**Product: hand-pushed cleanroom cart for closed 300 mm wafer pods (FOUPs)**

**Who needs it and why**
- Fab operators carry full pods by hand between stockers and process tools. They need to move two at a time without dropping, jolting or charging them.

**Volume and cost**
- 200 carts a year, built to order.
- Factory cost at most €1,200.

**What it must fit**
- Pod to SEMI E47.1: 426 mm wide over its handles, 355 deep, 344 high, 10 kg full.
- Pod base to SEMI E57. It seats on three pins at x ±115, y 80 and x 0, y −120 mm from the wafer axis, each 12 mm across and 13 high. Positions within 0.2 mm.
- Level, conductive cleanroom floor.

**Handling**
- Both pods go on and off from one side of the cart, door away from the operator, with 80 mm for a hand at each pod handle.
- A pod knocked off its seat must stay on the cart.
- One person pushes the cart. It starts with at most 50 N with two full pods.
- It moves sideways up to a load port, holds its heading in long aisles and stands still during loading.

**Size and loads**
- At most 1,000 × 1,000 mm on the floor, wheels at any angle. At most 40 kg empty.
- 30 kg at each pod place, with less than 2 mm of sag.
- 200 N horizontal proof load where the operator pushes.
- 150 N sideways knock on a seating pin.
- Upright at 10° of tilt, however it is loaded.

**Environment**
- 15 to 30 °C. Wiped with isopropanol and deionised water. No flaking surfaces and no hollows that trap liquid.
- Charge drains from pod to floor through less than 1e9 ohm, with a back-up path.
- Worn seats and wheels are changed with hand tools.

---

### What two pods ask of a cart

The pods weigh only 20 kg together, but each place is rated at 30 kg, so I size for 300 N a deck. With the load on the wafer axis, the single front pin takes 300 × 80/200 = 120 N and the two rear pins 90 N each. The other cases are the 200 N push, the 150 N knock on a pin, and tipping with only the upper place loaded.

### Where the pods go, and what carries them

| Choice | Option | Result |
|---|---|---|
| Pod places | Side by side on one deck | 2 × 426 + 3 × 80 for hands = 1,092 mm; over the limit |
| | One behind the other | The front pod blocks the rear one |
| | **Two decks** | One pod's floor area; both load from the front |
| Frame | Bolted aluminium profile | Slots and joints hold liquid |
| | Painted steel tube | Paint chips and insulates the earth path |
| | **Welded bare stainless tube** | Closed, wipeable and conductive |
| Wheels | Two fixed, two swivel | Cannot slide sideways to a port |
| | **Four swivel, rear pair lockable** | Sideways travel and a held heading |

### Deck heights and hand room

The frame is 680 wide and 730 deep. At 630 deep, an empty cart stopped at its front wheels would tip at a push of about 110 N; now it takes about 140 N. Between the legs the lower deck is 620 wide, which leaves (620 − 426)/2 = 97 mm for each hand. Between the upper rims it is 102 mm.

The lower deck is at 230 mm. Its rails clear the floor by 200 mm, which leaves about 70 mm over the brake pedals for a shoe. The upper deck is at 680, with its rails' undersides at 650. A lower pod lifted over the front bar has its top at 230 + 48 + 344 = 622 mm, so 28 mm of headroom remains.

Rims close the sides and rear of both decks, and a bar closes each front. The rims stand 50 mm above the rails and the bars 48 mm. At 40 mm, level with the pin tips, they would let a pod slide over them. The bars are 12 mm rod, with 36 mm under them for a cloth. A 150 N knock at mid-span gives 150 × 630/4 / 170 mm³ = 139 MPa, below the 205 MPa yield of 304.

### Pins that carry, locate and earth

Each pin is a stainless core in a blue acetal sleeve. The rounded steel end touches the pod's V groove at a radius of 3.5 mm, inside the 9 mm shank, so steel takes both the weight and the charge. An all-acetal pin would creep and wear at these point contacts.

A knock of 150 N acts 35 mm above the shank's root: 150 × 35 / 73 mm³ = 72 MPa, well below the yield of 304. The sleeve is narrower than the core's hexagon below it, so it leaves no gap over the pan.

The core's M6 stud screws into a 12 mm boss, 22 mm long, welded through both the pan and a 20 mm cross member. Held at two levels, the boss does not rely on 2 mm sheet to resist the knock. One cross member runs under each row of pins. The front one has 12.3 mm boss holes at mid-span, its weakest section: 120 × 620/4 / 292 mm³ = 64 MPa. The worst sag of either member is about 0.6 mm.

A deck's three bosses are drilled and tapped through one jig plate after welding, so weld shrinkage does not set the pin positions.

### A frame with no open ends

Legs and rails are 30 × 30 × 1.5 tube. The 200 N push racks four legs, each 420 mm long between the decks: 50 × 210 / 1,500 mm³ = 7 MPa. No braces are needed to block the openings.

All seams are unbroken. Closed tubes would build up pressure during welding, so 3 mm holes inside the joints link them into one hollow with two vents under the lower side rails. Those are welded shut last, before the acid bath. Every tapped hole is blind. So are the feet's small holes, 4 mm deep from below in 6 mm plate; drilled through, they would form cups over the castor heads.

The pans are bare and lie flush with the rails, as liquid would get under loose mats. A pressed tray would need its own tool for only 400 pans a year. The cost aim favours flat laser-cut sheet.

### Sideways to the port, straight down the aisle

The castors have 110 mm conductive wheels and are rated at 80 kg each. The cart with 60 kg on it puts about 25 kg on each on average. Only the rear pair has total-lock brakes: with the front wheels braked too, a push could tip the cart instead of sliding it.

Each castor bolts into a blind M12 boss inside the leg, with 16.6 mm of thread engaged. Two pegs on each rear head enter holes in the foot, so the direction lock holds the wheels fore and aft. The pegs are 5.6 mm in 6 mm holes, 25 mm from the axis, which gives about half a degree of play each way.

### A handle on the rear rail

The handle is 25 × 1.5 tube, which fits the 26 mm flat of the rail. Its bar is 215 mm above the welds: 200 × 215 / 2 / 614 mm³ = 35 MPa at each root. It leans back 21° to keep shins and feet clear of the frame.

### Pieces and processes at 200 carts a year

| Pieces | Material | Process |
|---|---|---|
| Legs, rails, cross members, rims | 304 box tube, three sections | Sawn square or mitred, drilled |
| Pans, feet, rim caps | 304 sheet, 2 and 6 mm | Laser-cut flat; the feet's blind holes milled |
| Handle | 304 tube | Mandrel bending, one radius of 55 mm |
| Foot and pin bosses | 304 bar | Turned; tapped after welding |
| Pin cores | 304 hexagon bar, 17 mm | Sawn and turned |
| Pin cones | Dissipative acetal | Turned, bore reamed |
| Grip | Dissipative EPDM | Cut from profile |
| Chain eye, front bars, vent plugs | 304 wire and rod | Bent; cut |

Stock sections and flat blanks keep tooling to jigs and simple dies. The frame is brushed and passivated after welding.

**Bought:** castors with their bolts, and an 11-link stainless chain. The chain hangs from a closed eye under the lower front rail and always drags on the floor as the back-up earth. Looped up on a hook, it would earth nothing.

### Order of assembly

1. Weld bosses and legs to the feet.
2. Weld the lower pan, cross members, pin bosses and rails. Add the lower rims, then the legs from the corners.
3. Build the upper deck and weld it onto the legs. Add the upper rims, caps, both front bars, handle and chain.
4. Close the vents. Tap, brush, laser-mark the handle (the mark is not in the model yet) and passivate.
5. Bolt on the castors. Press the cones on their cores and screw in the pins.
6. Glue on the grip.

### Check against the brief

| Target | Verdict |
|---|---|
| Floor area 1,000 × 1,000 mm | Met: about 980 long and 855 wide with wheels and pedals turned outward |
| Empty mass 40 kg | Not yet sure: about 35 kg of frame and pins plus 3 kg of castors make 38 kg, but sheet tolerance and the castors' true weight could use up the rest. The first cart is to be weighed; if it is over, 1.5 mm pans save about 3 kg |
| Hand room 80 mm | Met: 97 mm at the tighter deck |
| 30 kg a place, sag under 2 mm | Met: under 1 mm with the rails included |
| 200 N push | Met in the handle tube, 35 MPa; welds to be proof-loaded |
| 150 N knock on a pin | To be tested: 72 MPa in the shank is safe, but the M6 joint must take a pull of 150 × 38 / 8.5 = 670 N without opening, so a tightening torque that preloads it beyond that must be set first |
| Upright at 10° | Met: worst case is 30 kg on top only, centre about 625 mm up and 283 mm from the tipping line, so 24° |
| Start at 50 N | To be tested; 58 kg at an assumed 0.04 gives 23 N |
| No jolting | Not shown: the rubber wheels are the only springing. Shock at the pins is to be measured, against a limit the buyer must give |
| Pins within 0.2 mm | To be tested with a gauge plate; play in the M6 thread counts against it |
| Displaced pod stays on | To be tested: the front bars stand 48 − 40 = 8 mm above the pin tips and the rims 50 − 40 = 10 mm, so a pod that slides forward on the tips meets the bar. Toward the sides and rear its centre leaves the pins first, after about 70 and 80 mm, and it tips onto the pan inside the rims. A knocked pod must show whether that is enough; higher bars come out of the 28 mm of headroom |
| Sideways travel, heading, standing still | Met in function; brake hold to be tested with the rear brakes alone, also against a pull toward the front, which takes load off them |
| Under 1e9 ohm, back-up path | To be tested; the chain always drags as the back-up, and the particles it raises are to be tested too |
| Wipes, 15 to 30 °C, no flaking, no traps | Met: wipes and temperature by the materials; no flaking, as nothing is painted or plated; traps by feet with 6 − 4 = 2 mm of steel closing their holes on top, and by bare pans flush with the rails, wiped out under the front bars |
| Hand-tool service | Met: thin 17 mm spanner for pins, 18 mm for castors |
| €1,200 | Not costed; stock tube, flat pans and bought castors serve it, but material, welding hours and castor prices must be added up before release |

**Trade-offs I accept**
- The handle bar is at 880 mm, a little under the 900 to 1,000 mm that suits most people.
- Dirt on the treads insulates them, so they need wiping and the resistance needs checking at service.
- The brake pedals turn with the forks and can end up under the frame.
- A displaced pod lands on bare steel, as a softer mat would trap liquid. Its drop of up to 40 mm stays open until checked against the buyer's jolt limit.

**Tipping, which stays a hazard**

With brakes at the rear only, a braked cart slides before a push lifts it. If a chock or a sill stops the front wheels, a push of about 190 N with two pods still lifts the rear, and about 140 N does so empty. The 200 N is a strength load, not a safe push. With the rear brakes on, an empty cart's weight acts as little as 298 mm ahead of the braked wheels, so a pull of 372 × 298 / 880 = 126 N tips it toward the operator. The top of the handle bar, which the grip leaves bare, is therefore to be laser-marked "Release brakes first"; the mark isn't in the model yet. Nor does it stop the cart tipping: a brake release worked by gripping the handle must be designed, or the buyer asked whether a warning will do.

Please hold the cart's release until a knocked pod has stayed on both decks, the rear brakes have held and the tipping under a pull is settled, as a falling pod or a tipping cart can hurt someone.

design.py (build123d, millimetres) builds the pieces and their assembly, and ends with product, the parts list, where each made piece names the folder of its shop programs. Its other words: bodies: what moves as one, the first standing still; joins: how the copies of a body hold; joints: a tree, each at 0 in the pose drawn; stops: copies that meet at the end of a range; rolls: how it runs on the floor; order: each copy with the way it comes from, and how far; show: about six seconds of the product at work; along: threaded on before the wire is fixed; in_place: wound, tied or threaded where it sits; carries: the load of its use; yearly: how many are made in a year; spec: the ratings, loads, sizes and flows of such a product.

FILE: design.py
"""Two-deck cleanroom cart for two 300 mm wafer pods (FOUPs): a TIG-welded stainless frame on four castors."""
from math import acos, atan2, cos, degrees, hypot, radians, sin, sqrt, tan

from build123d import *


# Frame
WIDTH, DEPTH = 680, 730  # the depth keeps the front wheels well ahead of the centre of gravity
TUBE, CORNER = 30, 2
WALL = 1.5
LOWER_DECK, UPPER_DECK = 230, 680  # top of the rails and pans
RIM_W, RIM_H = 25, 50  # both decks; higher than the pins, so that a displaced pod meets them
BAR_D = 12  # closes the front of each deck, with room to wipe under it
CROSS, CROSS_HOLE = 20, 12.3  # a tube under each row of pins
VENT, PLUG_D, PLUG_L = 3, 2.9, 3  # holes inside the joints make the frame one hollow, with two vents that are welded shut last
SHEET, PAN_HOLE = 2, 12.2  # flat pans
FOOT_D, FOOT_T, JIG_HOLE, JIG_DEPTH, JIG_CIRCLE = 68, 6, 6, 4, 50  # the jig's holes are closed on top, so that no liquid stands in them
FOOT_HOLE, BOSS_D, BOSS_H, SPIGOT_PLAY, SPIGOT_H = 16, 22, 30, 0.4, 5  # a blind boss shuts each leg and takes the castor's bolt
BOLT_TAP, BOLT_DRILL, BOLT_DRILL_L = 21, 10.2, 26

# Handle
HANDLE_D, HANDLE_SPAN, HANDLE_BAR_Z, HANDLE_R, HANDLE_LEAN = 25, 510, 880, 55, 21
HANDLE_STUB = 38  # straight end, square on the top rear rail
GRIP_L, GRIP_T, GRIP_WRAP, GRIP_RIBS, GRIP_RIB_D = 370, 1.5, 220, 11, 2
GLUE = 0.05

# Pod seat: SEMI E57 kinematic pins, as on a load port; on both decks the pod's door faces the handle
POD_Y = -90  # the wafers' axis, within easy reach from the front; the standard's one pattern serves both decks
PIN_X, PIN_DOOR_Y, PIN_BACK_Y = 115, 80, -120
PIN_D, PIN_H, GROOVE_APEX = 12, 13, 14.5
PIN_TOP = 40  # above the deck
PIN_END_R, PIN_TIP_R = 8.5, 2  # the steel end bears at 45 degrees in the pod's V groove, and earths the pod
CONE_D, CONE_TOP, CONE_LAND, CONE_LIP = 16, 13, 3, 0.3  # narrower than the core's hexagon, so that no gap is left over the pan
CONE_BORE, CORE_PRESS, LEAD_IN, DRILL_POINT = 9, 0.06, 0.5, 118
KNURL_Z, KNURL_L = 3, 8  # a knurl on the core's shank bites into the cone; drawn plain
CORE_HEX, HEX_T, STUD_D, STUD_PITCH, STUD_L, RELIEF_D, RELIEF_L = 17, 3, 6, 1, 11, 4.6, 2  # screwed in from above with a thin spanner and thread lock
PIN_BOSS_D, WELD_CHAMFER, STUD_TAP, STUD_DRILL, STUD_DRILL_L = 12, 1.5, 13, 5, 16  # a blind boss under each pin

# Earthing chain, DIN 5685-C, on a closed eye; its last links always drag on the floor
LINK_WIRE, LINK_PITCH, LINK_W, LINK_PLAY = 2.5, 24, 10, 0.02
LINK_SLOPES = (-90, -90, -90, -90, -90, -90, -90, -27, 0, 0, -7)
EYE_WIRE, EYE_R, EYE_DROP = 4, 6, 12

# Bolt-hole castors (bought): origin on top of the head, the wheel trails toward -y
CASTOR_H, TRAIL = 145, 36
WHEEL_D, WHEEL_W, WHEEL_RIM, WHEEL_WEB, HUB_D = 110, 36, 80, 16, 26
HEAD_D, HEAD_H = 88, 16
BOLT_D, BOLT_L, BOLT_PITCH, BOLT_HEX, BOLT_HEAD = 12, 45, 1.75, 18, 7.5  # ISO 4017; a spanner reaches it between the fork's legs
KING_D, KING_BORE, KING_END, PLAY = 18, 13, 26, 0.2  # hollow king pin
PEG_D, PEG_H = 5.6, 3.5  # two pegs of each rear head stand in the foot's holes, so that the direction lock holds the wheel fore and aft
CROWN_D, CROWN_H, CROWN_T, FORK_GAP, FORK_T, FORK_NOSE, FORK_TOP = 82, 80, 8, 40, 3, 14, -18
AXLE_D, AXLE_HEAD, LEAF_RIVET_D, LEAF_RIVET_Z = 8, 14, 4, -32
PIVOT_Y, PIVOT_Z, PIVOT_D, PIVOT_HEAD = -74, -30, 5, 8
PEDAL_W, PEDAL_R, TAB_T, RIB_R, RIB_PITCH = 44, 10, 4, 0.8, 6
REAR_TAB, REAR_SLOPE = 30, 35  # only the rear castors have brakes; the tab stands out far enough for a toe
TONGUE_W, TONGUE_DROP, CAM_R, CAM_OUT = 16, 4, 6.5, 10  # the pedal's carrier and its cam
KNOB_D, KNOB_L, KNOB_X, KNOB_Y, KNOB_Z = 14, 9, -40, -42, -24

# Worked out
LEG_X, LEG_Y = (WIDTH - TUBE) / 2, (DEPTH - TUBE) / 2
INNER_W, INNER_D = WIDTH - 2 * TUBE, DEPTH - 2 * TUBE
LEG_FOOT = CASTOR_H + FOOT_T
LEG_L = UPPER_DECK - TUBE - LEG_FOOT
DECKS = (LOWER_DECK, UPPER_DECK)
CORNERS = [(-LEG_X, -LEG_Y), (LEG_X, -LEG_Y), (-LEG_X, LEG_Y), (LEG_X, LEG_Y)]
PINS = [(-PIN_X, POD_Y + PIN_DOOR_Y), (PIN_X, POD_Y + PIN_DOOR_Y), (0, POD_Y + PIN_BACK_Y)]
BAR_Z = RIM_H - CORNER - BAR_D / 2  # above the deck; the bar's ends meet the flat of the upper rims
CONE_H = PIN_TOP - PIN_H - HEX_T
PIN_END_R0 = PIN_D / 2 - PIN_END_R  # centre of the pin's rounding
PIN_END_Z0 = CONE_H + GROOVE_APEX - PIN_END_R0 - PIN_END_R * sqrt(2)
PIN_TIP_Z0 = PIN_END_Z0 + sqrt((PIN_END_R - PIN_TIP_R) ** 2 - PIN_END_R0**2)
PIN_TIP_EDGE = -PIN_END_R0 * PIN_TIP_R / (PIN_END_R - PIN_TIP_R)  # radius at which the two roundings meet
PIN_BOSS_L = SHEET + CROSS
HANDLE_FOOT = Vector(0, DEPTH / 2, UPPER_DECK - TUBE / 2)
HANDLE_KNEE = HANDLE_STUB + HANDLE_R * tan(radians(90 - HANDLE_LEAN) / 2)
HANDLE_RISE = HANDLE_BAR_Z - HANDLE_FOOT.Z
HANDLE_BAR = Vector(0, HANDLE_KNEE + HANDLE_RISE * tan(radians(HANDLE_LEAN)), HANDLE_RISE)
LINK_R = (LINK_W - LINK_WIRE) / 2
LINK_STRAIGHT = LINK_PITCH + LINK_WIRE - 2 * LINK_R
LINK_STEPS = [(LINK_STRAIGHT if i % 2 else 2 * LINK_PITCH - LINK_STRAIGHT) - LINK_PLAY for i in range(len(LINK_SLOPES))]
EYE_Z = LOWER_DECK - TUBE - EYE_DROP
CHAIN_Z = EYE_Z - (EYE_R - EYE_WIRE / 2) + (LINK_R - LINK_WIRE / 2)
BOLT_GRIP = HEAD_H + CROWN_T + 2 * PLAY + FORK_T
AXLE_Z = WHEEL_D / 2 - CASTOR_H
FORK_W = FORK_GAP + 2 * FORK_T
FORK_FRONT = -TRAIL - FORK_NOSE
PIVOT_OFF = hypot(TRAIL + PIVOT_Y, AXLE_Z - PIVOT_Z)
BRAKE_ON = degrees(atan2(-TRAIL - PIVOT_Y, PIVOT_Z - AXLE_Z)  # the pedal's angle when its cam meets the tread
                   - acos((PIVOT_OFF**2 + CAM_OUT**2 - (WHEEL_D / 2 + CAM_R) ** 2) / (2 * PIVOT_OFF * CAM_OUT)))

# Box tubes: length, width, height, mitred ends, and holes as (along, across, d, wall); a wall is a turn about the tube's length
TOP, UNDER, INNER, OUTER = 0, 180, -90, 90
TO_RIM = [(0, 0, VENT, TOP)]
TO_RAIL = [(0, (RIM_W - TUBE) / 2, VENT, UNDER)]
TO_CROSS = [(POD_Y + y, 0, VENT, INNER) for y in (PIN_BACK_Y, PIN_DOOR_Y)]
TO_LEGS = [(side * (LEG_X - TUBE / 4), 0, VENT, UNDER) for side in (-1, 1)]
TO_HANDLE = [(side * HANDLE_SPAN / 2, 0, VENT, OUTER) for side in (-1, 1)]
TO_LOWER_RAILS = [(LEG_FOOT + LEG_L / 2 - LOWER_DECK + TUBE / 2, 0, VENT, wall) for wall in (TOP, INNER)]
TO_AIR = [(0, 0, VENT, UNDER)]
TUBES = {
    "leg": (LEG_L, TUBE, TUBE, (), TO_LOWER_RAILS),
    "top_front_rail": (WIDTH, TUBE, TUBE, (-1, 1), []),
    "top_side_rail": (DEPTH, TUBE, TUBE, (-1, 1), TO_CROSS),
    "top_rear_rail": (WIDTH, TUBE, TUBE, (-1, 1), TO_RIM + TO_LEGS + TO_HANDLE),
    "lower_front_rail": (INNER_W, TUBE, TUBE, (), []),
    "lower_side_rail": (INNER_D, TUBE, TUBE, (), TO_RIM + TO_CROSS + TO_AIR),
    "lower_rear_rail": (INNER_W, TUBE, TUBE, (), TO_RIM),
    "front_cross_member": (INNER_W, CROSS, CROSS, (), [(0, 0, CROSS_HOLE, wall) for wall in (TOP, UNDER)]),
    "rear_cross_member": (INNER_W, CROSS, CROSS, (), [(x, 0, CROSS_HOLE, wall) for wall in (TOP, UNDER) for x in (-PIN_X, PIN_X)]),
    "lower_side_rim": (INNER_D, RIM_W, RIM_H, (), TO_RAIL),
    "lower_rear_rim": (INNER_W, RIM_W, RIM_H, (), TO_RAIL),
    "upper_side_rim": (DEPTH - SHEET, RIM_W, RIM_H, (1,), []),
    "upper_rear_rim": (WIDTH, RIM_W, RIM_H, (-1, 1), TO_RAIL),
}

UP = (Align.CENTER, Align.CENTER, Align.MIN)
DOWN = (Align.CENTER, Align.CENTER, Align.MAX)


def drill_point(d):
    return d / 2 / tan(radians(DRILL_POINT / 2))


def tapped_hole(d, tap_l, drill, drill_l):
    """A blind hole, from z = 0 upward."""
    with BuildPart() as hole:
        with BuildSketch(Plane.XZ):
            Polygon((0, 0), (d / 2, 0), (d / 2, tap_l), (drill / 2, tap_l), (drill / 2, drill_l), (0, drill_l + drill_point(drill)), align=None)
        revolve(axis=Axis.Z)
    return hole.part


def on_wall(w, h, along, across, wall):
    """A place on a box tube's outside, with z pointing out."""
    return Rot(X=wall) * Pos(along, across, (h if wall in (TOP, UNDER) else w) / 2)


def box_tube(length, w, h, mitred, holes):
    """Along x, about its middle; mitres leave the outer face, at -y, longest."""
    with BuildPart() as tube:
        with BuildSketch(Plane.YZ):
            RectangleRounded(w, h, CORNER)
            RectangleRounded(w - 2 * WALL, h - 2 * WALL, CORNER - WALL, mode=Mode.SUBTRACT)
        extrude(amount=length / 2, both=True)
        for end in mitred:
            split(bisect_by=Plane((end * length / 2, -w / 2, 0), z_dir=(-end, -1, 0)))
        for along, across, d, wall in holes:
            with Locations(on_wall(w, h, along, across, wall)):
                Cylinder(d / 2, 4 * WALL, mode=Mode.SUBTRACT)
    return tube.part


def make_leg():
    return box_tube(*TUBES["leg"])


def make_top_front_rail():
    return box_tube(*TUBES["top_front_rail"])


def make_top_side_rail():
    return box_tube(*TUBES["top_side_rail"])


def make_top_rear_rail():
    return box_tube(*TUBES["top_rear_rail"])


def make_lower_front_rail():
    return box_tube(*TUBES["lower_front_rail"])


def make_lower_side_rail():
    return box_tube(*TUBES["lower_side_rail"])


def make_lower_rear_rail():
    return box_tube(*TUBES["lower_rear_rail"])


def make_front_cross_member():
    return box_tube(*TUBES["front_cross_member"])


def make_rear_cross_member():
    return box_tube(*TUBES["rear_cross_member"])


def make_lower_side_rim():
    return box_tube(*TUBES["lower_side_rim"])


def make_lower_rear_rim():
    return box_tube(*TUBES["lower_rear_rim"])


def make_upper_side_rim():
    return box_tube(*TUBES["upper_side_rim"])


def make_upper_rear_rim():
    return box_tube(*TUBES["upper_rear_rim"])


def front_bar(length):
    """Along x; solid, so that it needs no vents."""
    with BuildPart() as bar:
        Cylinder(BAR_D / 2, length - PLAY, rotation=(0, 90, 0))
    return bar.part


def make_lower_front_bar():
    """Between the front legs."""
    return front_bar(INNER_W)


def make_upper_front_bar():
    """Between the upper side rims."""
    return front_bar(WIDTH - 2 * RIM_W)


def make_rim_cap():
    with BuildPart() as cap:
        with BuildSketch():
            RectangleRounded(RIM_W, RIM_H, CORNER)
        extrude(amount=SHEET)
    return cap.part


def make_vent_plug():
    """A stub of filler rod, fused into a vent and dressed flush."""
    with BuildPart() as plug:
        Cylinder(PLUG_D / 2, PLUG_L, align=UP)
    return plug.part


def make_pan():
    with BuildPart() as pan:
        with BuildSketch():
            Rectangle(INNER_W, INNER_D)
            with Locations(PINS):
                Circle(PAN_HOLE / 2, mode=Mode.SUBTRACT)
        extrude(amount=SHEET)
    return pan.part


def make_pin_boss():
    """Goes down from z = 0 through pan and cross member, welded at both ends; a deck's three are then tapped M6 in one jig."""
    hole = Rot(X=180) * tapped_hole(STUD_D, STUD_TAP, STUD_DRILL, STUD_DRILL_L)
    with BuildPart() as boss:
        Cylinder(PIN_BOSS_D / 2, PIN_BOSS_L, align=DOWN)
        chamfer(boss.edges().sort_by(Axis.Z)[-1], WELD_CHAMFER)  # filled by the seam, which is dressed flush with the pan
        add(hole, mode=Mode.SUBTRACT)
    return boss.part


def make_foot():
    """The castor's seat; the four small blind holes go on the pegs of the welding jig, which sets them square to the frame."""
    with BuildPart() as foot:
        with BuildSketch():
            Circle(FOOT_D / 2)
            Circle(FOOT_HOLE / 2, mode=Mode.SUBTRACT)
        extrude(amount=FOOT_T)
        with PolarLocations(JIG_CIRCLE / 2, 4):
            Cylinder(JIG_HOLE / 2, JIG_DEPTH, align=UP, mode=Mode.SUBTRACT)
    return foot.part


def make_foot_boss():
    """Stands on the foot at z = 0, inside the leg; tapped M12 after welding."""
    hole = Pos(Z=-SPIGOT_H) * tapped_hole(BOLT_D, BOLT_TAP, BOLT_DRILL, BOLT_DRILL_L)
    with BuildPart() as boss:
        Cylinder(BOSS_D / 2, BOSS_H, align=UP)
        Cylinder((FOOT_HOLE - SPIGOT_PLAY) / 2, SPIGOT_H, align=DOWN)
        add(hole, mode=Mode.SUBTRACT)
    return boss.part


def make_handle():
    """Its ends lie on y = 0; it runs out toward +y, then leans up and back."""
    side = [Vector(0, 0, 0), Vector(0, HANDLE_KNEE, 0), HANDLE_BAR]
    half = Vector(HANDLE_SPAN / 2, 0, 0)
    with BuildPart() as handle:
        with BuildLine():
            FilletPolyline([p - half for p in side] + [p + half for p in reversed(side)], radius=HANDLE_R)
        with BuildSketch(Plane(-half, z_dir=(0, 1, 0))):
            Circle(HANDLE_D / 2)
            Circle(HANDLE_D / 2 - WALL, mode=Mode.SUBTRACT)
        sweep()
    return handle.part


def make_grip():
    """A ribbed C profile along x that wraps the underside of the handle's bar."""
    inner = HANDLE_D / 2 + GLUE
    lip = HANDLE_D * tan(radians(GRIP_WRAP / 2 - 90))
    with BuildPart() as grip:
        with BuildSketch(Plane.YZ):
            Circle(inner + GRIP_T)
            with PolarLocations(inner + GRIP_T - GRIP_RIB_D / 8, GRIP_RIBS, -90 - GRIP_WRAP * (1 - 1 / GRIP_RIBS) / 2, GRIP_WRAP):
                Circle(GRIP_RIB_D / 2)
            Circle(inner, mode=Mode.SUBTRACT)
            Polygon((0, 0), (HANDLE_D, lip), (0, 2 * HANDLE_D), (-HANDLE_D, lip), align=None, mode=Mode.SUBTRACT)
        extrude(amount=GRIP_L / 2, both=True)
    return grip.part


def pin_end(r):
    """Height of the pin's rounded end above the cone's foot, at radius r."""
    return PIN_END_Z0 + sqrt(PIN_END_R**2 - (r - PIN_END_R0) ** 2)


def make_pin_cone():
    """Its foot stands on the core's hexagon; with the core's end, its top makes the SEMI E57 pin."""
    bore, lip = CONE_BORE / 2, CONE_BORE / 2 + CONE_LIP
    with BuildPart() as cone:
        with BuildSketch(Plane.XZ):
            with BuildLine():
                Polyline((lip, pin_end(lip)), (bore, pin_end(lip)), (bore, LEAD_IN), (bore + LEAD_IN, 0), (CONE_D / 2, 0),
                         (CONE_D / 2, CONE_LAND), (CONE_TOP / 2, CONE_H), (PIN_D / 2, CONE_H), (PIN_D / 2, PIN_END_Z0))
                RadiusArc((PIN_D / 2, PIN_END_Z0), (lip, pin_end(lip)), -PIN_END_R)
            make_face()
        revolve(axis=Axis.Z)
    return cone.part


def make_pin_core():
    """Its hexagon stands on the pan and carries the cone at z = 0; its round end carries the pod."""
    shank, stud, neck, end = (CONE_BORE + CORE_PRESS) / 2, STUD_D / 2, -HEX_T - RELIEF_L, -HEX_T - STUD_L
    side, edge, tip = (shank, pin_end(shank)), (PIN_TIP_EDGE, pin_end(PIN_TIP_EDGE)), (0, PIN_TIP_Z0 + PIN_TIP_R)
    with BuildPart() as core:
        with BuildSketch(Plane.XZ):
            with BuildLine():
                Polyline(tip, (0, end), (RELIEF_D / 2, end), (stud, end + stud - RELIEF_D / 2), (stud, neck), (RELIEF_D / 2, neck),
                         (RELIEF_D / 2, -HEX_T), (shank, -HEX_T), side)
                RadiusArc(side, edge, -PIN_END_R)
                RadiusArc(edge, tip, -PIN_TIP_R)
            make_face()
        revolve(axis=Axis.Z)
        with BuildSketch():
            RegularPolygon(CORE_HEX / 2, 6, major_radius=False)
        extrude(amount=-HEX_T)
    return core.part


def make_chain_eye():
    """A U about the origin; both legs are welded to the rail, with the chain's first link shut in."""
    with BuildPart() as wire:
        with BuildLine(Plane.XZ):
            leg = Line((-EYE_R, EYE_DROP), (-EYE_R, 0))
            JernArc(leg @ 1, leg % 1, EYE_R, 180)
            Line((EYE_R, 0), (EYE_R, EYE_DROP))
        with BuildSketch(Plane((-EYE_R, 0, EYE_DROP))):
            Circle(EYE_WIRE / 2)
        sweep()
    return wire.part


def make_earthing_chain():
    """Hangs from the origin down to the floor and lies along it; every other link is turned a quarter."""
    ring = SlotCenterToCenter(LINK_STRAIGHT, 2 * LINK_R).wire()
    with BuildPart() as link:
        with BuildSketch(Plane(ring @ 0, z_dir=ring % 0)):
            Circle(LINK_WIRE / 2)
        sweep(path=ring)
    links, at = [], Vector(0, 0, 0)
    for i, (step, slope) in enumerate(zip(LINK_STEPS, LINK_SLOPES)):
        way = Vector(cos(radians(slope)), 0, sin(radians(slope))) * step
        links.append(Pos(at + way / 2) * Rot(Y=-slope) * Rot(X=90 * (i % 2)) * link.part.solid())
        at += way
    return Part(links)


def make_castor_head(pegs):
    with BuildPart() as head:
        with BuildSketch(Plane.XZ) as section:
            Polygon((0, 0), (0, -HEAD_H), (HEAD_D / 2, -HEAD_H), (HEAD_D / 2, -HEAD_H / 3), (FOOT_D / 2, 0), align=None)
            fillet(section.vertices().group_by(Axis.X)[-1], HEAD_H / 4)
        revolve(axis=Axis.Z)
        Cylinder(KING_D / 2, BOLT_GRIP, align=DOWN)  # king pin and its rolled end
        with Locations((0, 0, -BOLT_GRIP)):
            Cylinder(KING_END / 2, FORK_T, align=UP)
        Hole(KING_BORE / 2)
        if pegs:
            with PolarLocations(JIG_CIRCLE / 2, pegs):
                Cylinder(PEG_D / 2, PEG_H, align=UP)
    return head.part


def make_castor_bolt():
    """Comes in the castor, free to turn in the king pin; its head bears at z = 0."""
    with BuildPart() as bolt:
        with BuildSketch():
            RegularPolygon(BOLT_HEX / 2, 6, major_radius=False)
        extrude(amount=-BOLT_HEAD)
        Cylinder(BOLT_D / 2, BOLT_L, align=UP)
    return bolt.part


def make_castor_fork(brake):
    top = -HEAD_H - PLAY
    with BuildPart() as fork:
        with Locations((0, 0, top)):  # the round crown draws in to the two legs
            Cone(FORK_GAP / 2, CROWN_D / 2, CROWN_H, align=DOWN)
        with BuildSketch(Plane.XZ.offset(-CROWN_D / 4)):
            with Locations((0, FORK_TOP)):
                RectangleRounded(FORK_W, CASTOR_H, FORK_T, align=(Align.CENTER, Align.MAX))
        extrude(amount=CROWN_D)
        with BuildSketch(Plane.YZ):  # side view
            Polygon((FORK_FRONT, 0), (FORK_FRONT, AXLE_Z), (-TRAIL + FORK_NOSE / sqrt(2), AXLE_Z - FORK_NOSE / sqrt(2)),
                    (CROWN_D / 2, top - 2 * CROWN_T), (CROWN_D / 2, 0), align=None)
            with Locations((-TRAIL, AXLE_Z)):
                Circle(FORK_NOSE)
        extrude(amount=CROWN_D, both=True, mode=Mode.INTERSECT)
        with Locations((0, 0, top - CROWN_T)):
            Box(FORK_GAP, 2 * CROWN_D, CASTOR_H, align=DOWN, mode=Mode.SUBTRACT)
        Cylinder(KING_D / 2 + PLAY / 2, CASTOR_H, mode=Mode.SUBTRACT)
        rivets = [(-TRAIL, AXLE_Z, AXLE_D, AXLE_HEAD, FORK_W)]  # axle
        if brake:
            with BuildSketch(Plane.YZ):  # tongue that carries the pedal
                Polygon((FORK_FRONT + FORK_T, FORK_TOP - TONGUE_DROP), (PIVOT_Y, PIVOT_Z + PIVOT_D / 2), (PIVOT_Y, PIVOT_Z - PIVOT_D / 2),
                        (FORK_FRONT + FORK_T, PIVOT_Z), align=None)
                with Locations((PIVOT_Y, PIVOT_Z)):
                    Circle(PIVOT_D)
            extrude(amount=TONGUE_W / 2, both=True)
            rivets += [(PIVOT_Y, PIVOT_Z, PIVOT_D, PIVOT_HEAD, PEDAL_W + 2 * PLAY),  # pedal's rivet
                       (-TRAIL, LEAF_RIVET_Z, LEAF_RIVET_D / 2, LEAF_RIVET_D, FORK_W)]  # brake leaf's rivet
        for y, z, d, head, grip in rivets:
            with Locations(Location((0, y, z), (0, 90, 0))):
                Cylinder(d / 2, grip)
                with Locations((0, 0, -grip / 2 - d / 4), (0, 0, grip / 2 + d / 4)):
                    Cylinder(head / 2, d / 2)
    return fork.part


def make_castor_wheel():
    """About its axle, along x."""
    with BuildPart() as wheel:
        with Locations(Rot(Y=90)):
            Cylinder(WHEEL_D / 2, WHEEL_W)
            fillet(wheel.edges().filter_by(GeomType.CIRCLE), WHEEL_W / 6)
            Cylinder(WHEEL_RIM / 2, WHEEL_W, mode=Mode.SUBTRACT)
            Cylinder(WHEEL_RIM / 2, WHEEL_WEB)
            Cylinder(HUB_D / 2, FORK_GAP - 2 * PLAY)
            Cylinder(AXLE_D / 2 + PLAY / 2, FORK_GAP, mode=Mode.SUBTRACT)
    return wheel.part


def make_castor_pedal(tab, slope):
    """About its rivet, released, with its heel against the fork. Trodden down, the cam below it grips the tread."""
    heel, top = FORK_FRONT - PIVOT_Y, FORK_TOP - PIVOT_Z
    with BuildPart() as pedal:
        with BuildSketch(Plane.YZ):
            Circle(PEDAL_R)
            Polygon((FORK_T, top), (0, PEDAL_R), (0, -PEDAL_R), (heel - FORK_T, -PEDAL_R / 2), (heel, top - FORK_T), (heel, top), align=None)
            with Locations((0, -CAM_OUT)):
                Circle(CAM_R)
            with Locations(Location((0, -TAB_T), slope)):
                RectangleRounded(tab, TAB_T, TAB_T / 4, align=(Align.MAX, Align.CENTER))
                for x in range(tab - RIB_PITCH // 2, PEDAL_R + RIB_PITCH, -RIB_PITCH):  # tread ribs
                    with Locations((-x, TAB_T / 2)):
                        Circle(RIB_R)
        extrude(amount=PEDAL_W / 2, both=True)
        with BuildSketch(Plane.YZ):  # room for the tongue
            Circle(PIVOT_D + 1)
            Polygon((0, PIVOT_D), (0, -PIVOT_D), (heel, -top), (heel, top - FORK_T), align=None)
        extrude(amount=TONGUE_W / 2 + PLAY, both=True, mode=Mode.SUBTRACT)
        Cylinder(PIVOT_D / 2 + PLAY / 2, PEDAL_W, rotation=(0, 90, 0), mode=Mode.SUBTRACT)
    return pedal.part


def make_castor_knob():
    """Knob of a rear castor's direction lock, on the fork's cheek; drawn fixed, without its stroke"""
    with BuildPart() as knob:
        with BuildSketch(Plane.YZ.offset(KNOB_X)):
            Circle(KNOB_D / 2)
        extrude(amount=-KNOB_L)
        fillet(knob.edges().filter_by(GeomType.CIRCLE), KNOB_L / 3)
        with BuildSketch(Plane.YZ.offset(KNOB_X)):
            Circle(PIVOT_D / 2)
        extrude(amount=-KNOB_X - FORK_W / 2)
    return knob.part


if __name__ == "__main__":
    rear, left, right = Rot(Z=180), Rot(Z=90) * Rot(X=180), Rot(Z=90)
    castors = [Pos(x, y, CASTOR_H) for x, y in CORNERS]
    seats = [Pos(x, y, z + HEX_T) for z in DECKS for x, y in PINS]
    low, top, rim, rim_x = LOWER_DECK - TUBE / 2, UPPER_DECK - TUBE / 2, UPPER_DECK + RIM_H / 2, (WIDTH - RIM_W) / 2
    low_rim, rim_y = LOWER_DECK + RIM_H / 2, (DEPTH - RIM_W) / 2
    under_hex, under_pan = Pos(Z=-HEX_T), Pos(Z=-SHEET - CROSS / 2)
    axle, pivot, under_crown = Pos(0, -TRAIL, AXLE_Z), Pos(0, PIVOT_Y, PIVOT_Z), Pos(Z=-BOLT_GRIP)
    wheel, bolt = make_castor_wheel(), make_castor_bolt()
    assembly = Compound(children=[
        *[Pos(x, y, LEG_FOOT + LEG_L / 2) * Rot(Z=turn) * Rot(Y=90) * make_leg() for (x, y), turn in zip(CORNERS, (0, 90, -90, 180))],  # Leg
        *[place * make_foot() for place in castors],  # Foot
        *[Pos(x, y, LEG_FOOT) * make_foot_boss() for x, y in CORNERS],  # Foot boss
        Pos(0, -LEG_Y, top) * make_top_front_rail(),  # Top front rail-1
        *[Pos(x, 0, top) * side * make_top_side_rail() for x, side in ((-LEG_X, left), (LEG_X, right))],  # Top side rail
        Pos(0, LEG_Y, top) * rear * make_top_rear_rail(),  # Top rear rail-1
        Pos(0, -LEG_Y, low) * make_lower_front_rail(),  # Lower front rail-1
        *[Pos(x, 0, low) * side * make_lower_side_rail() for x, side in ((-LEG_X, left), (LEG_X, right))],  # Lower side rail
        Pos(0, LEG_Y, low) * make_lower_rear_rail(),  # Lower rear rail-1
        *[Pos(0, POD_Y + PIN_BACK_Y, z) * under_pan * make_front_cross_member() for z in DECKS],  # Front cross member
        *[Pos(0, POD_Y + PIN_DOOR_Y, z) * under_pan * make_rear_cross_member() for z in DECKS],  # Rear cross member
        *[Pos(0, 0, z - SHEET) * make_pan() for z in DECKS],  # Pan
        *[seat * under_hex * make_pin_boss() for seat in seats],  # Pin boss
        *[Rot(Z=turn) * Pos(0, -rim_x, low_rim) * make_lower_side_rim() for turn in (-90, 90)],  # Lower side rim
        Pos(0, rim_y, low_rim) * rear * make_lower_rear_rim(),  # Lower rear rim-1
        *[Pos(x, SHEET / 2, rim) * side * make_upper_side_rim() for x, side in ((-rim_x, left), (rim_x, right))],  # Upper side rim
        Pos(0, rim_y, rim) * rear * make_upper_rear_rim(),  # Upper rear rim-1
        *[Pos(x, SHEET - DEPTH / 2, rim) * Rot(X=90) * make_rim_cap() for x in (-rim_x, rim_x)],  # Rim cap
        Pos(0, -LEG_Y, LOWER_DECK + BAR_Z) * make_lower_front_bar(),  # Lower front bar-1
        Pos(0, -LEG_Y, UPPER_DECK + BAR_Z) * make_upper_front_bar(),  # Upper front bar-1
        Pos(HANDLE_FOOT) * make_handle(),  # Handle-1
        Pos(HANDLE_FOOT + HANDLE_BAR) * make_grip(),  # Grip-1
        *[Pos(x, 0, LOWER_DECK - TUBE) * make_vent_plug() for x in (-LEG_X, LEG_X)],  # Vent plug
        Pos(0, -LEG_Y, EYE_Z) * make_chain_eye(),  # Chain eye-1
        Pos(0, -LEG_Y, CHAIN_Z) * make_earthing_chain(),  # Earthing chain-1
        *[seat * make_pin_core() for seat in seats],  # Pin core
        *[seat * make_pin_cone() for seat in seats],  # Pin cone
        *[place * make_castor_head(pegs=0) for place in castors[:2]],  # Front castor head
        *[place * under_crown * bolt for place in castors[:2]],  # Front castor bolt, thread lock
        *[place * make_castor_fork(brake=False) for place in castors[:2]],  # Front castor fork
        *[place * axle * wheel for place in castors[:2]],  # Front castor wheel
        *[place * make_castor_head(pegs=2) for place in castors[2:]],  # Rear castor head
        *[place * under_crown * bolt for place in castors[2:]],  # Rear castor bolt, thread lock
        *[place * make_castor_fork(brake=True) for place in castors[2:]],  # Rear castor fork
        *[place * axle * wheel for place in castors[2:]],  # Rear castor wheel
        *[place * pivot * make_castor_pedal(REAR_TAB, REAR_SLOPE) for place in castors[2:]],  # Rear castor pedal
        *[place * Pos(0, KNOB_Y, KNOB_Z) * make_castor_knob() for place in castors[2:]],  # Rear castor knob
    ])


def copies(name, *numbers):
    return [f"{name}-{n}" for n in numbers]


def made(name, material="stainless steel 304", finish="brushed stainless steel"):
    return {name: {"folder": name.lower().replace(" ", "_"), "material": material, "finish": finish}}


def thread(male, d, pitch, start, end):
    return [{"male": male, "d": d, "pitch": pitch, "from": [0, 0, start], "to": [0, 0, end]}]


def put(names, way, travel=60):
    return {"put": names, "from": way, "travel": travel}


STAINLESS = {"material": "stainless steel 304", "finish": "stainless steel"}
CASTOR = "stainless bolt-hole swivel castor 110 x 36, conductive wheel, with bolt M12 x 45"
UNITS = {"Front": f"{CASTOR}, 80 kg", "Rear": f"{CASTOR}, total-lock brake, direction lock with locating pegs, 80 kg"}
CASTORS = [("Front", 1, "front left", *CORNERS[0]), ("Front", 2, "front right", *CORNERS[1]),
           ("Rear", 1, "rear left", *CORNERS[2]), ("Rear", 2, "rear right", *CORNERS[3])]
ABOVE, BELOW, FRONT, BEHIND, LEFT, RIGHT = [0, 0, 1], [0, 0, -1], [0, -1, 0], [0, 1, 0], [-1, 0, 0], [1, 0, 0]
SIX, DECK_PINS = range(1, 7), ((1, 2, 3), (4, 5, 6))

pieces = {}
for name in [key.replace("_", " ").capitalize() for key in TUBES] + ["Foot", "Pan", "Rim cap", "Lower front bar", "Upper front bar", "Handle"]:
    pieces |= made(name)
for name in ("Foot boss", "Pin boss", "Vent plug", "Chain eye", "Pin core"):
    pieces |= made(name, finish="stainless steel")
pieces["Foot boss"]["threads"] = thread(False, BOLT_D, BOLT_PITCH, -SPIGOT_H, BOLT_TAP - SPIGOT_H)
pieces["Pin boss"]["threads"] = thread(False, STUD_D, STUD_PITCH, 0, -STUD_TAP)
pieces["Pin core"]["threads"] = thread(True, STUD_D, STUD_PITCH, -HEX_T - RELIEF_L, -HEX_T - STUD_L)
pieces |= made("Pin cone", "acetal (POM)", "#0a78d0 plastic")  # static-dissipative acetal, under 1e9 ohm
pieces |= made("Grip", "rubber EPDM", "grey rubber")  # static-dissipative grade, under 1e9 ohm
pieces |= {
    "Earthing chain": {"bought": "link chain DIN5685-C 2.5 x 24, 11 links, stainless A2", **STAINLESS, "grams": 26},
    "Rear castor pedal": {"bought": UNITS["Rear"], "material": "PA6", "finish": "black plastic", "grams": 30},
    "Rear castor knob": {"bought": UNITS["Rear"], "material": "PA6", "finish": "black plastic", "grams": 5},
}
for end, unit in UNITS.items():
    pieces |= {
        f"{end} castor head": {"bought": unit, **STAINLESS, "grams": 160},
        f"{end} castor bolt, thread lock": {"bought": unit, **STAINLESS, "grams": 55, "threads": thread(True, BOLT_D, BOLT_PITCH, 0, BOLT_L)},
        f"{end} castor fork": {"bought": unit, **STAINLESS, "grams": 320},
        f"{end} castor wheel": {"bought": unit, "material": "rubber", "finish": "black rubber", "grams": 230},  # carbon-filled tread and hub
    }

bodies, joints, stops = {"frame": ["Leg-1"]}, [], []
for end, n, where, x, y in CASTORS:
    fork, wheel, pedal = (f"{end} castor {part}-{n}" for part in ("fork", "wheel", "pedal"))
    bodies |= {f"{where} fork": [fork] + [f"Rear castor knob-{n}"] * (end == "Rear"), f"{where} wheel": [wheel]}
    joints += [
        {"name": f"{where} swivel", "type": "hinge", "on": "frame", "moves": f"{where} fork", "at": [x, y, CASTOR_H], "axis": ABOVE},
        {"name": f"{where} wheel", "type": "hinge", "on": f"{where} fork", "moves": f"{where} wheel", "at": [x, y - TRAIL, WHEEL_D / 2], "axis": RIGHT},
    ]
    if end == "Rear":  # inside the unit, an over-centre leaf holds the pedal, presses its cam on and locks the swivel
        bodies |= {f"{where} pedal": [pedal]}
        joints += [{"name": f"{where} brake", "type": "hinge", "on": f"{where} fork", "moves": f"{where} pedal",
                    "at": [x, y + PIVOT_Y, CASTOR_H + PIVOT_Z], "axis": RIGHT, "range": [0, BRAKE_ON], "holds_by": [pedal, fork]}]
        stops += [{"joint": f"{where} brake", "at": 0, "between": [pedal, fork]}, {"joint": f"{where} brake", "at": BRAKE_ON, "between": [pedal, wheel]}]

# TIG seams, all unbroken: no tube or lap is open when the frame is brushed and passivated.
# They are dressed flush, and the outer corners round; beads and dressing are not drawn
welds = [(f"Foot-{n}", f"{other}-{n}") for n in (1, 2, 3, 4) for other in ("Foot boss", "Leg")]
for members, legs in ((["Lower front rail-1", "Lower front bar-1", "Top front rail-1"], (1, 2)),
                      (["Lower rear rail-1", "Lower rear rim-1", "Top rear rail-1"], (3, 4)),
                      (["Lower side rail-1", "Lower side rim-1", "Top side rail-1"], (1, 3)),
                      (["Lower side rail-2", "Lower side rim-2", "Top side rail-2"], (2, 4))):
    welds += [(member, leg) for member in members for leg in copies("Leg", *legs)]
for n, level in ((1, "Lower"), (2, "Top")):  # each pan is seal-welded to its rails from above, all round, and the seam dressed flush
    sides, crosses = copies(f"{level} side rail", 1, 2), [f"Front cross member-{n}", f"Rear cross member-{n}"]
    welds += [(f"Pan-{n}", other) for other in [f"{level} front rail-1", f"{level} rear rail-1"] + sides + crosses]
    welds += [(cross, side) for cross in crosses for side in sides]
    for boss, cross in zip(copies("Pin boss", *DECK_PINS[n - 1]), (crosses[1], crosses[1], crosses[0])):
        welds += [(boss, f"Pan-{n}"), (boss, cross)]
for n in (1, 2):
    welds += [(f"Top side rail-{n}", "Top front rail-1"), (f"Top side rail-{n}", "Top rear rail-1"),
              (f"Lower side rim-{n}", f"Lower side rail-{n}"), (f"Upper side rim-{n}", f"Top side rail-{n}"),
              (f"Upper side rim-{n}", "Upper rear rim-1"), (f"Upper side rim-{n}", "Top front rail-1"),
              (f"Upper side rim-{n}", "Upper front bar-1"),
              (f"Rim cap-{n}", f"Upper side rim-{n}"), (f"Rim cap-{n}", "Top front rail-1"), (f"Vent plug-{n}", f"Lower side rail-{n}")]
welds += [("Lower rear rim-1", "Lower rear rail-1"), ("Upper rear rim-1", "Top rear rail-1"), ("Handle-1", "Top rear rail-1"),
          ("Chain eye-1", "Lower front rail-1")]


def deck_steps(n, level):
    """The rails are clamped up to the pan from outside."""
    return [{"put": [f"Pan-{n}"]}, put([f"Front cross member-{n}", f"Rear cross member-{n}"], BELOW), put(copies("Pin boss", *DECK_PINS[n - 1]), ABOVE),
            put([f"{level} side rail-1"], LEFT), put([f"{level} side rail-2"], RIGHT),
            put([f"{level} front rail-1"], FRONT), put([f"{level} rear rail-1"], BEHIND)]


def castor_steps(end, n):
    """It is held up to the foot, and its bolt is tightened to 40 Nm while the head stands still."""
    names = [f"{end} castor {part}-{n}" for part in ["head", "bolt, thread lock", "fork", "wheel"] + ["pedal", "knob"] * (end == "Rear")]
    return put(names, BELOW)


def castors_at(castors, joint, angle):
    return {f"{where} {joint}": angle for _, _, where, _, _ in castors}


product = {
    "name": "FOUP transport cart",
    "yearly": 200,
    "pieces": pieces,
    "bodies": bodies,
    "joins": [[a, b, "weld"] for a, b in welds]
    + [[f"Pin cone-{n}", f"Pin core-{n}", "press"] for n in SIX]
    + [["Earthing chain-1", "Chain eye-1", "linked"]]
    + [["Grip-1", "Handle-1", "glue"]],
    "joints": joints,
    "stops": stops,
    "rolls": {"along": BEHIND, "wheels": [[f"{where} wheel", f"{end} castor wheel-{n}"] for end, n, where, _, _ in CASTORS]},
    "order": [
        *[{"group": f"leg {n}", "steps": [{"put": [f"Foot-{n}"]}, put([f"Foot boss-{n}"], ABOVE), put([f"Leg-{n}"], ABOVE)]} for n in (1, 2, 3, 4)],
        *deck_steps(1, "Lower"),
        put(copies("Lower side rim", 1, 2), ABOVE), put(["Lower rear rim-1"], ABOVE),
        *[put([f"@leg {n}"], [x / LEG_X, y / LEG_Y, 0]) for n, (x, y) in enumerate(CORNERS, 1)],
        {"group": "top deck", "steps": deck_steps(2, "Top")},
        put(["@top deck"], ABOVE),
        {"group": "upper rim", "steps": [{"put": ["Upper rear rim-1"]}, put(copies("Upper side rim", 1, 2), FRONT), put(copies("Rim cap", 1, 2), FRONT)]},
        put(["@upper rim"], ABOVE), put(["Lower front bar-1", "Upper front bar-1"], FRONT), put(["Handle-1"], BEHIND),
        {"group": "chain", "steps": [{"put": ["Chain eye-1"]}, {"put": ["Earthing chain-1"], "in_place": "threaded"}]},
        put(["@chain"], BELOW),
        put(copies("Vent plug", 1, 2), BELOW),  # the last welds, on the cold frame; tapping, brushing and passivating follow
        *[castor_steps(end, n) for end, n, _, _, _ in CASTORS],
        *[{"group": f"pin {n}", "steps": [{"put": [f"Pin core-{n}"]}, put([f"Pin cone-{n}"], ABOVE)]} for n in SIX],
        *[put([f"@pin {n}"], ABOVE) for n in SIX],
        put(["Grip-1"], BELOW, 30),  # its lips spring over the bar
    ],
    "show": [
        {"move": {"roll": 500}, "seconds": 2.5},
        {"move": castors_at(CASTORS[2:], "brake", BRAKE_ON), "seconds": 0.8},
        {"move": castors_at(CASTORS[2:], "brake", 0), "seconds": 0.7},
        {"move": castors_at(CASTORS, "swivel", 360), "seconds": 2},
    ],
    "carries": [{"on": copies("Pin core", *deck), "newtons": 300} for deck in DECK_PINS],  # 30 kg a deck; a full pod is 10
    "spec": {
        "wafer": 300,
        "range_c": [15, 30],
        "meets": ["isopropanol", "deionised water"],
        "mates": [[f"Pin cone-{n}", "load port", [0, POD_Y, z + PIN_TOP - PIN_H], ABOVE] for n, z in zip((1, 4), DECKS)],  # a load port's pins only
        "loads": [{"on": "Handle-1", "newtons": 200, "way": FRONT},  # proof load of handle and welds; the loaded cart rolls at about 20 N
                  {"on": "Pin core-6", "newtons": 150, "way": BEHIND, "at": [*PINS[2], UPPER_DECK + PIN_TOP - 2]}],  # a pod knocks a pin
    },
}
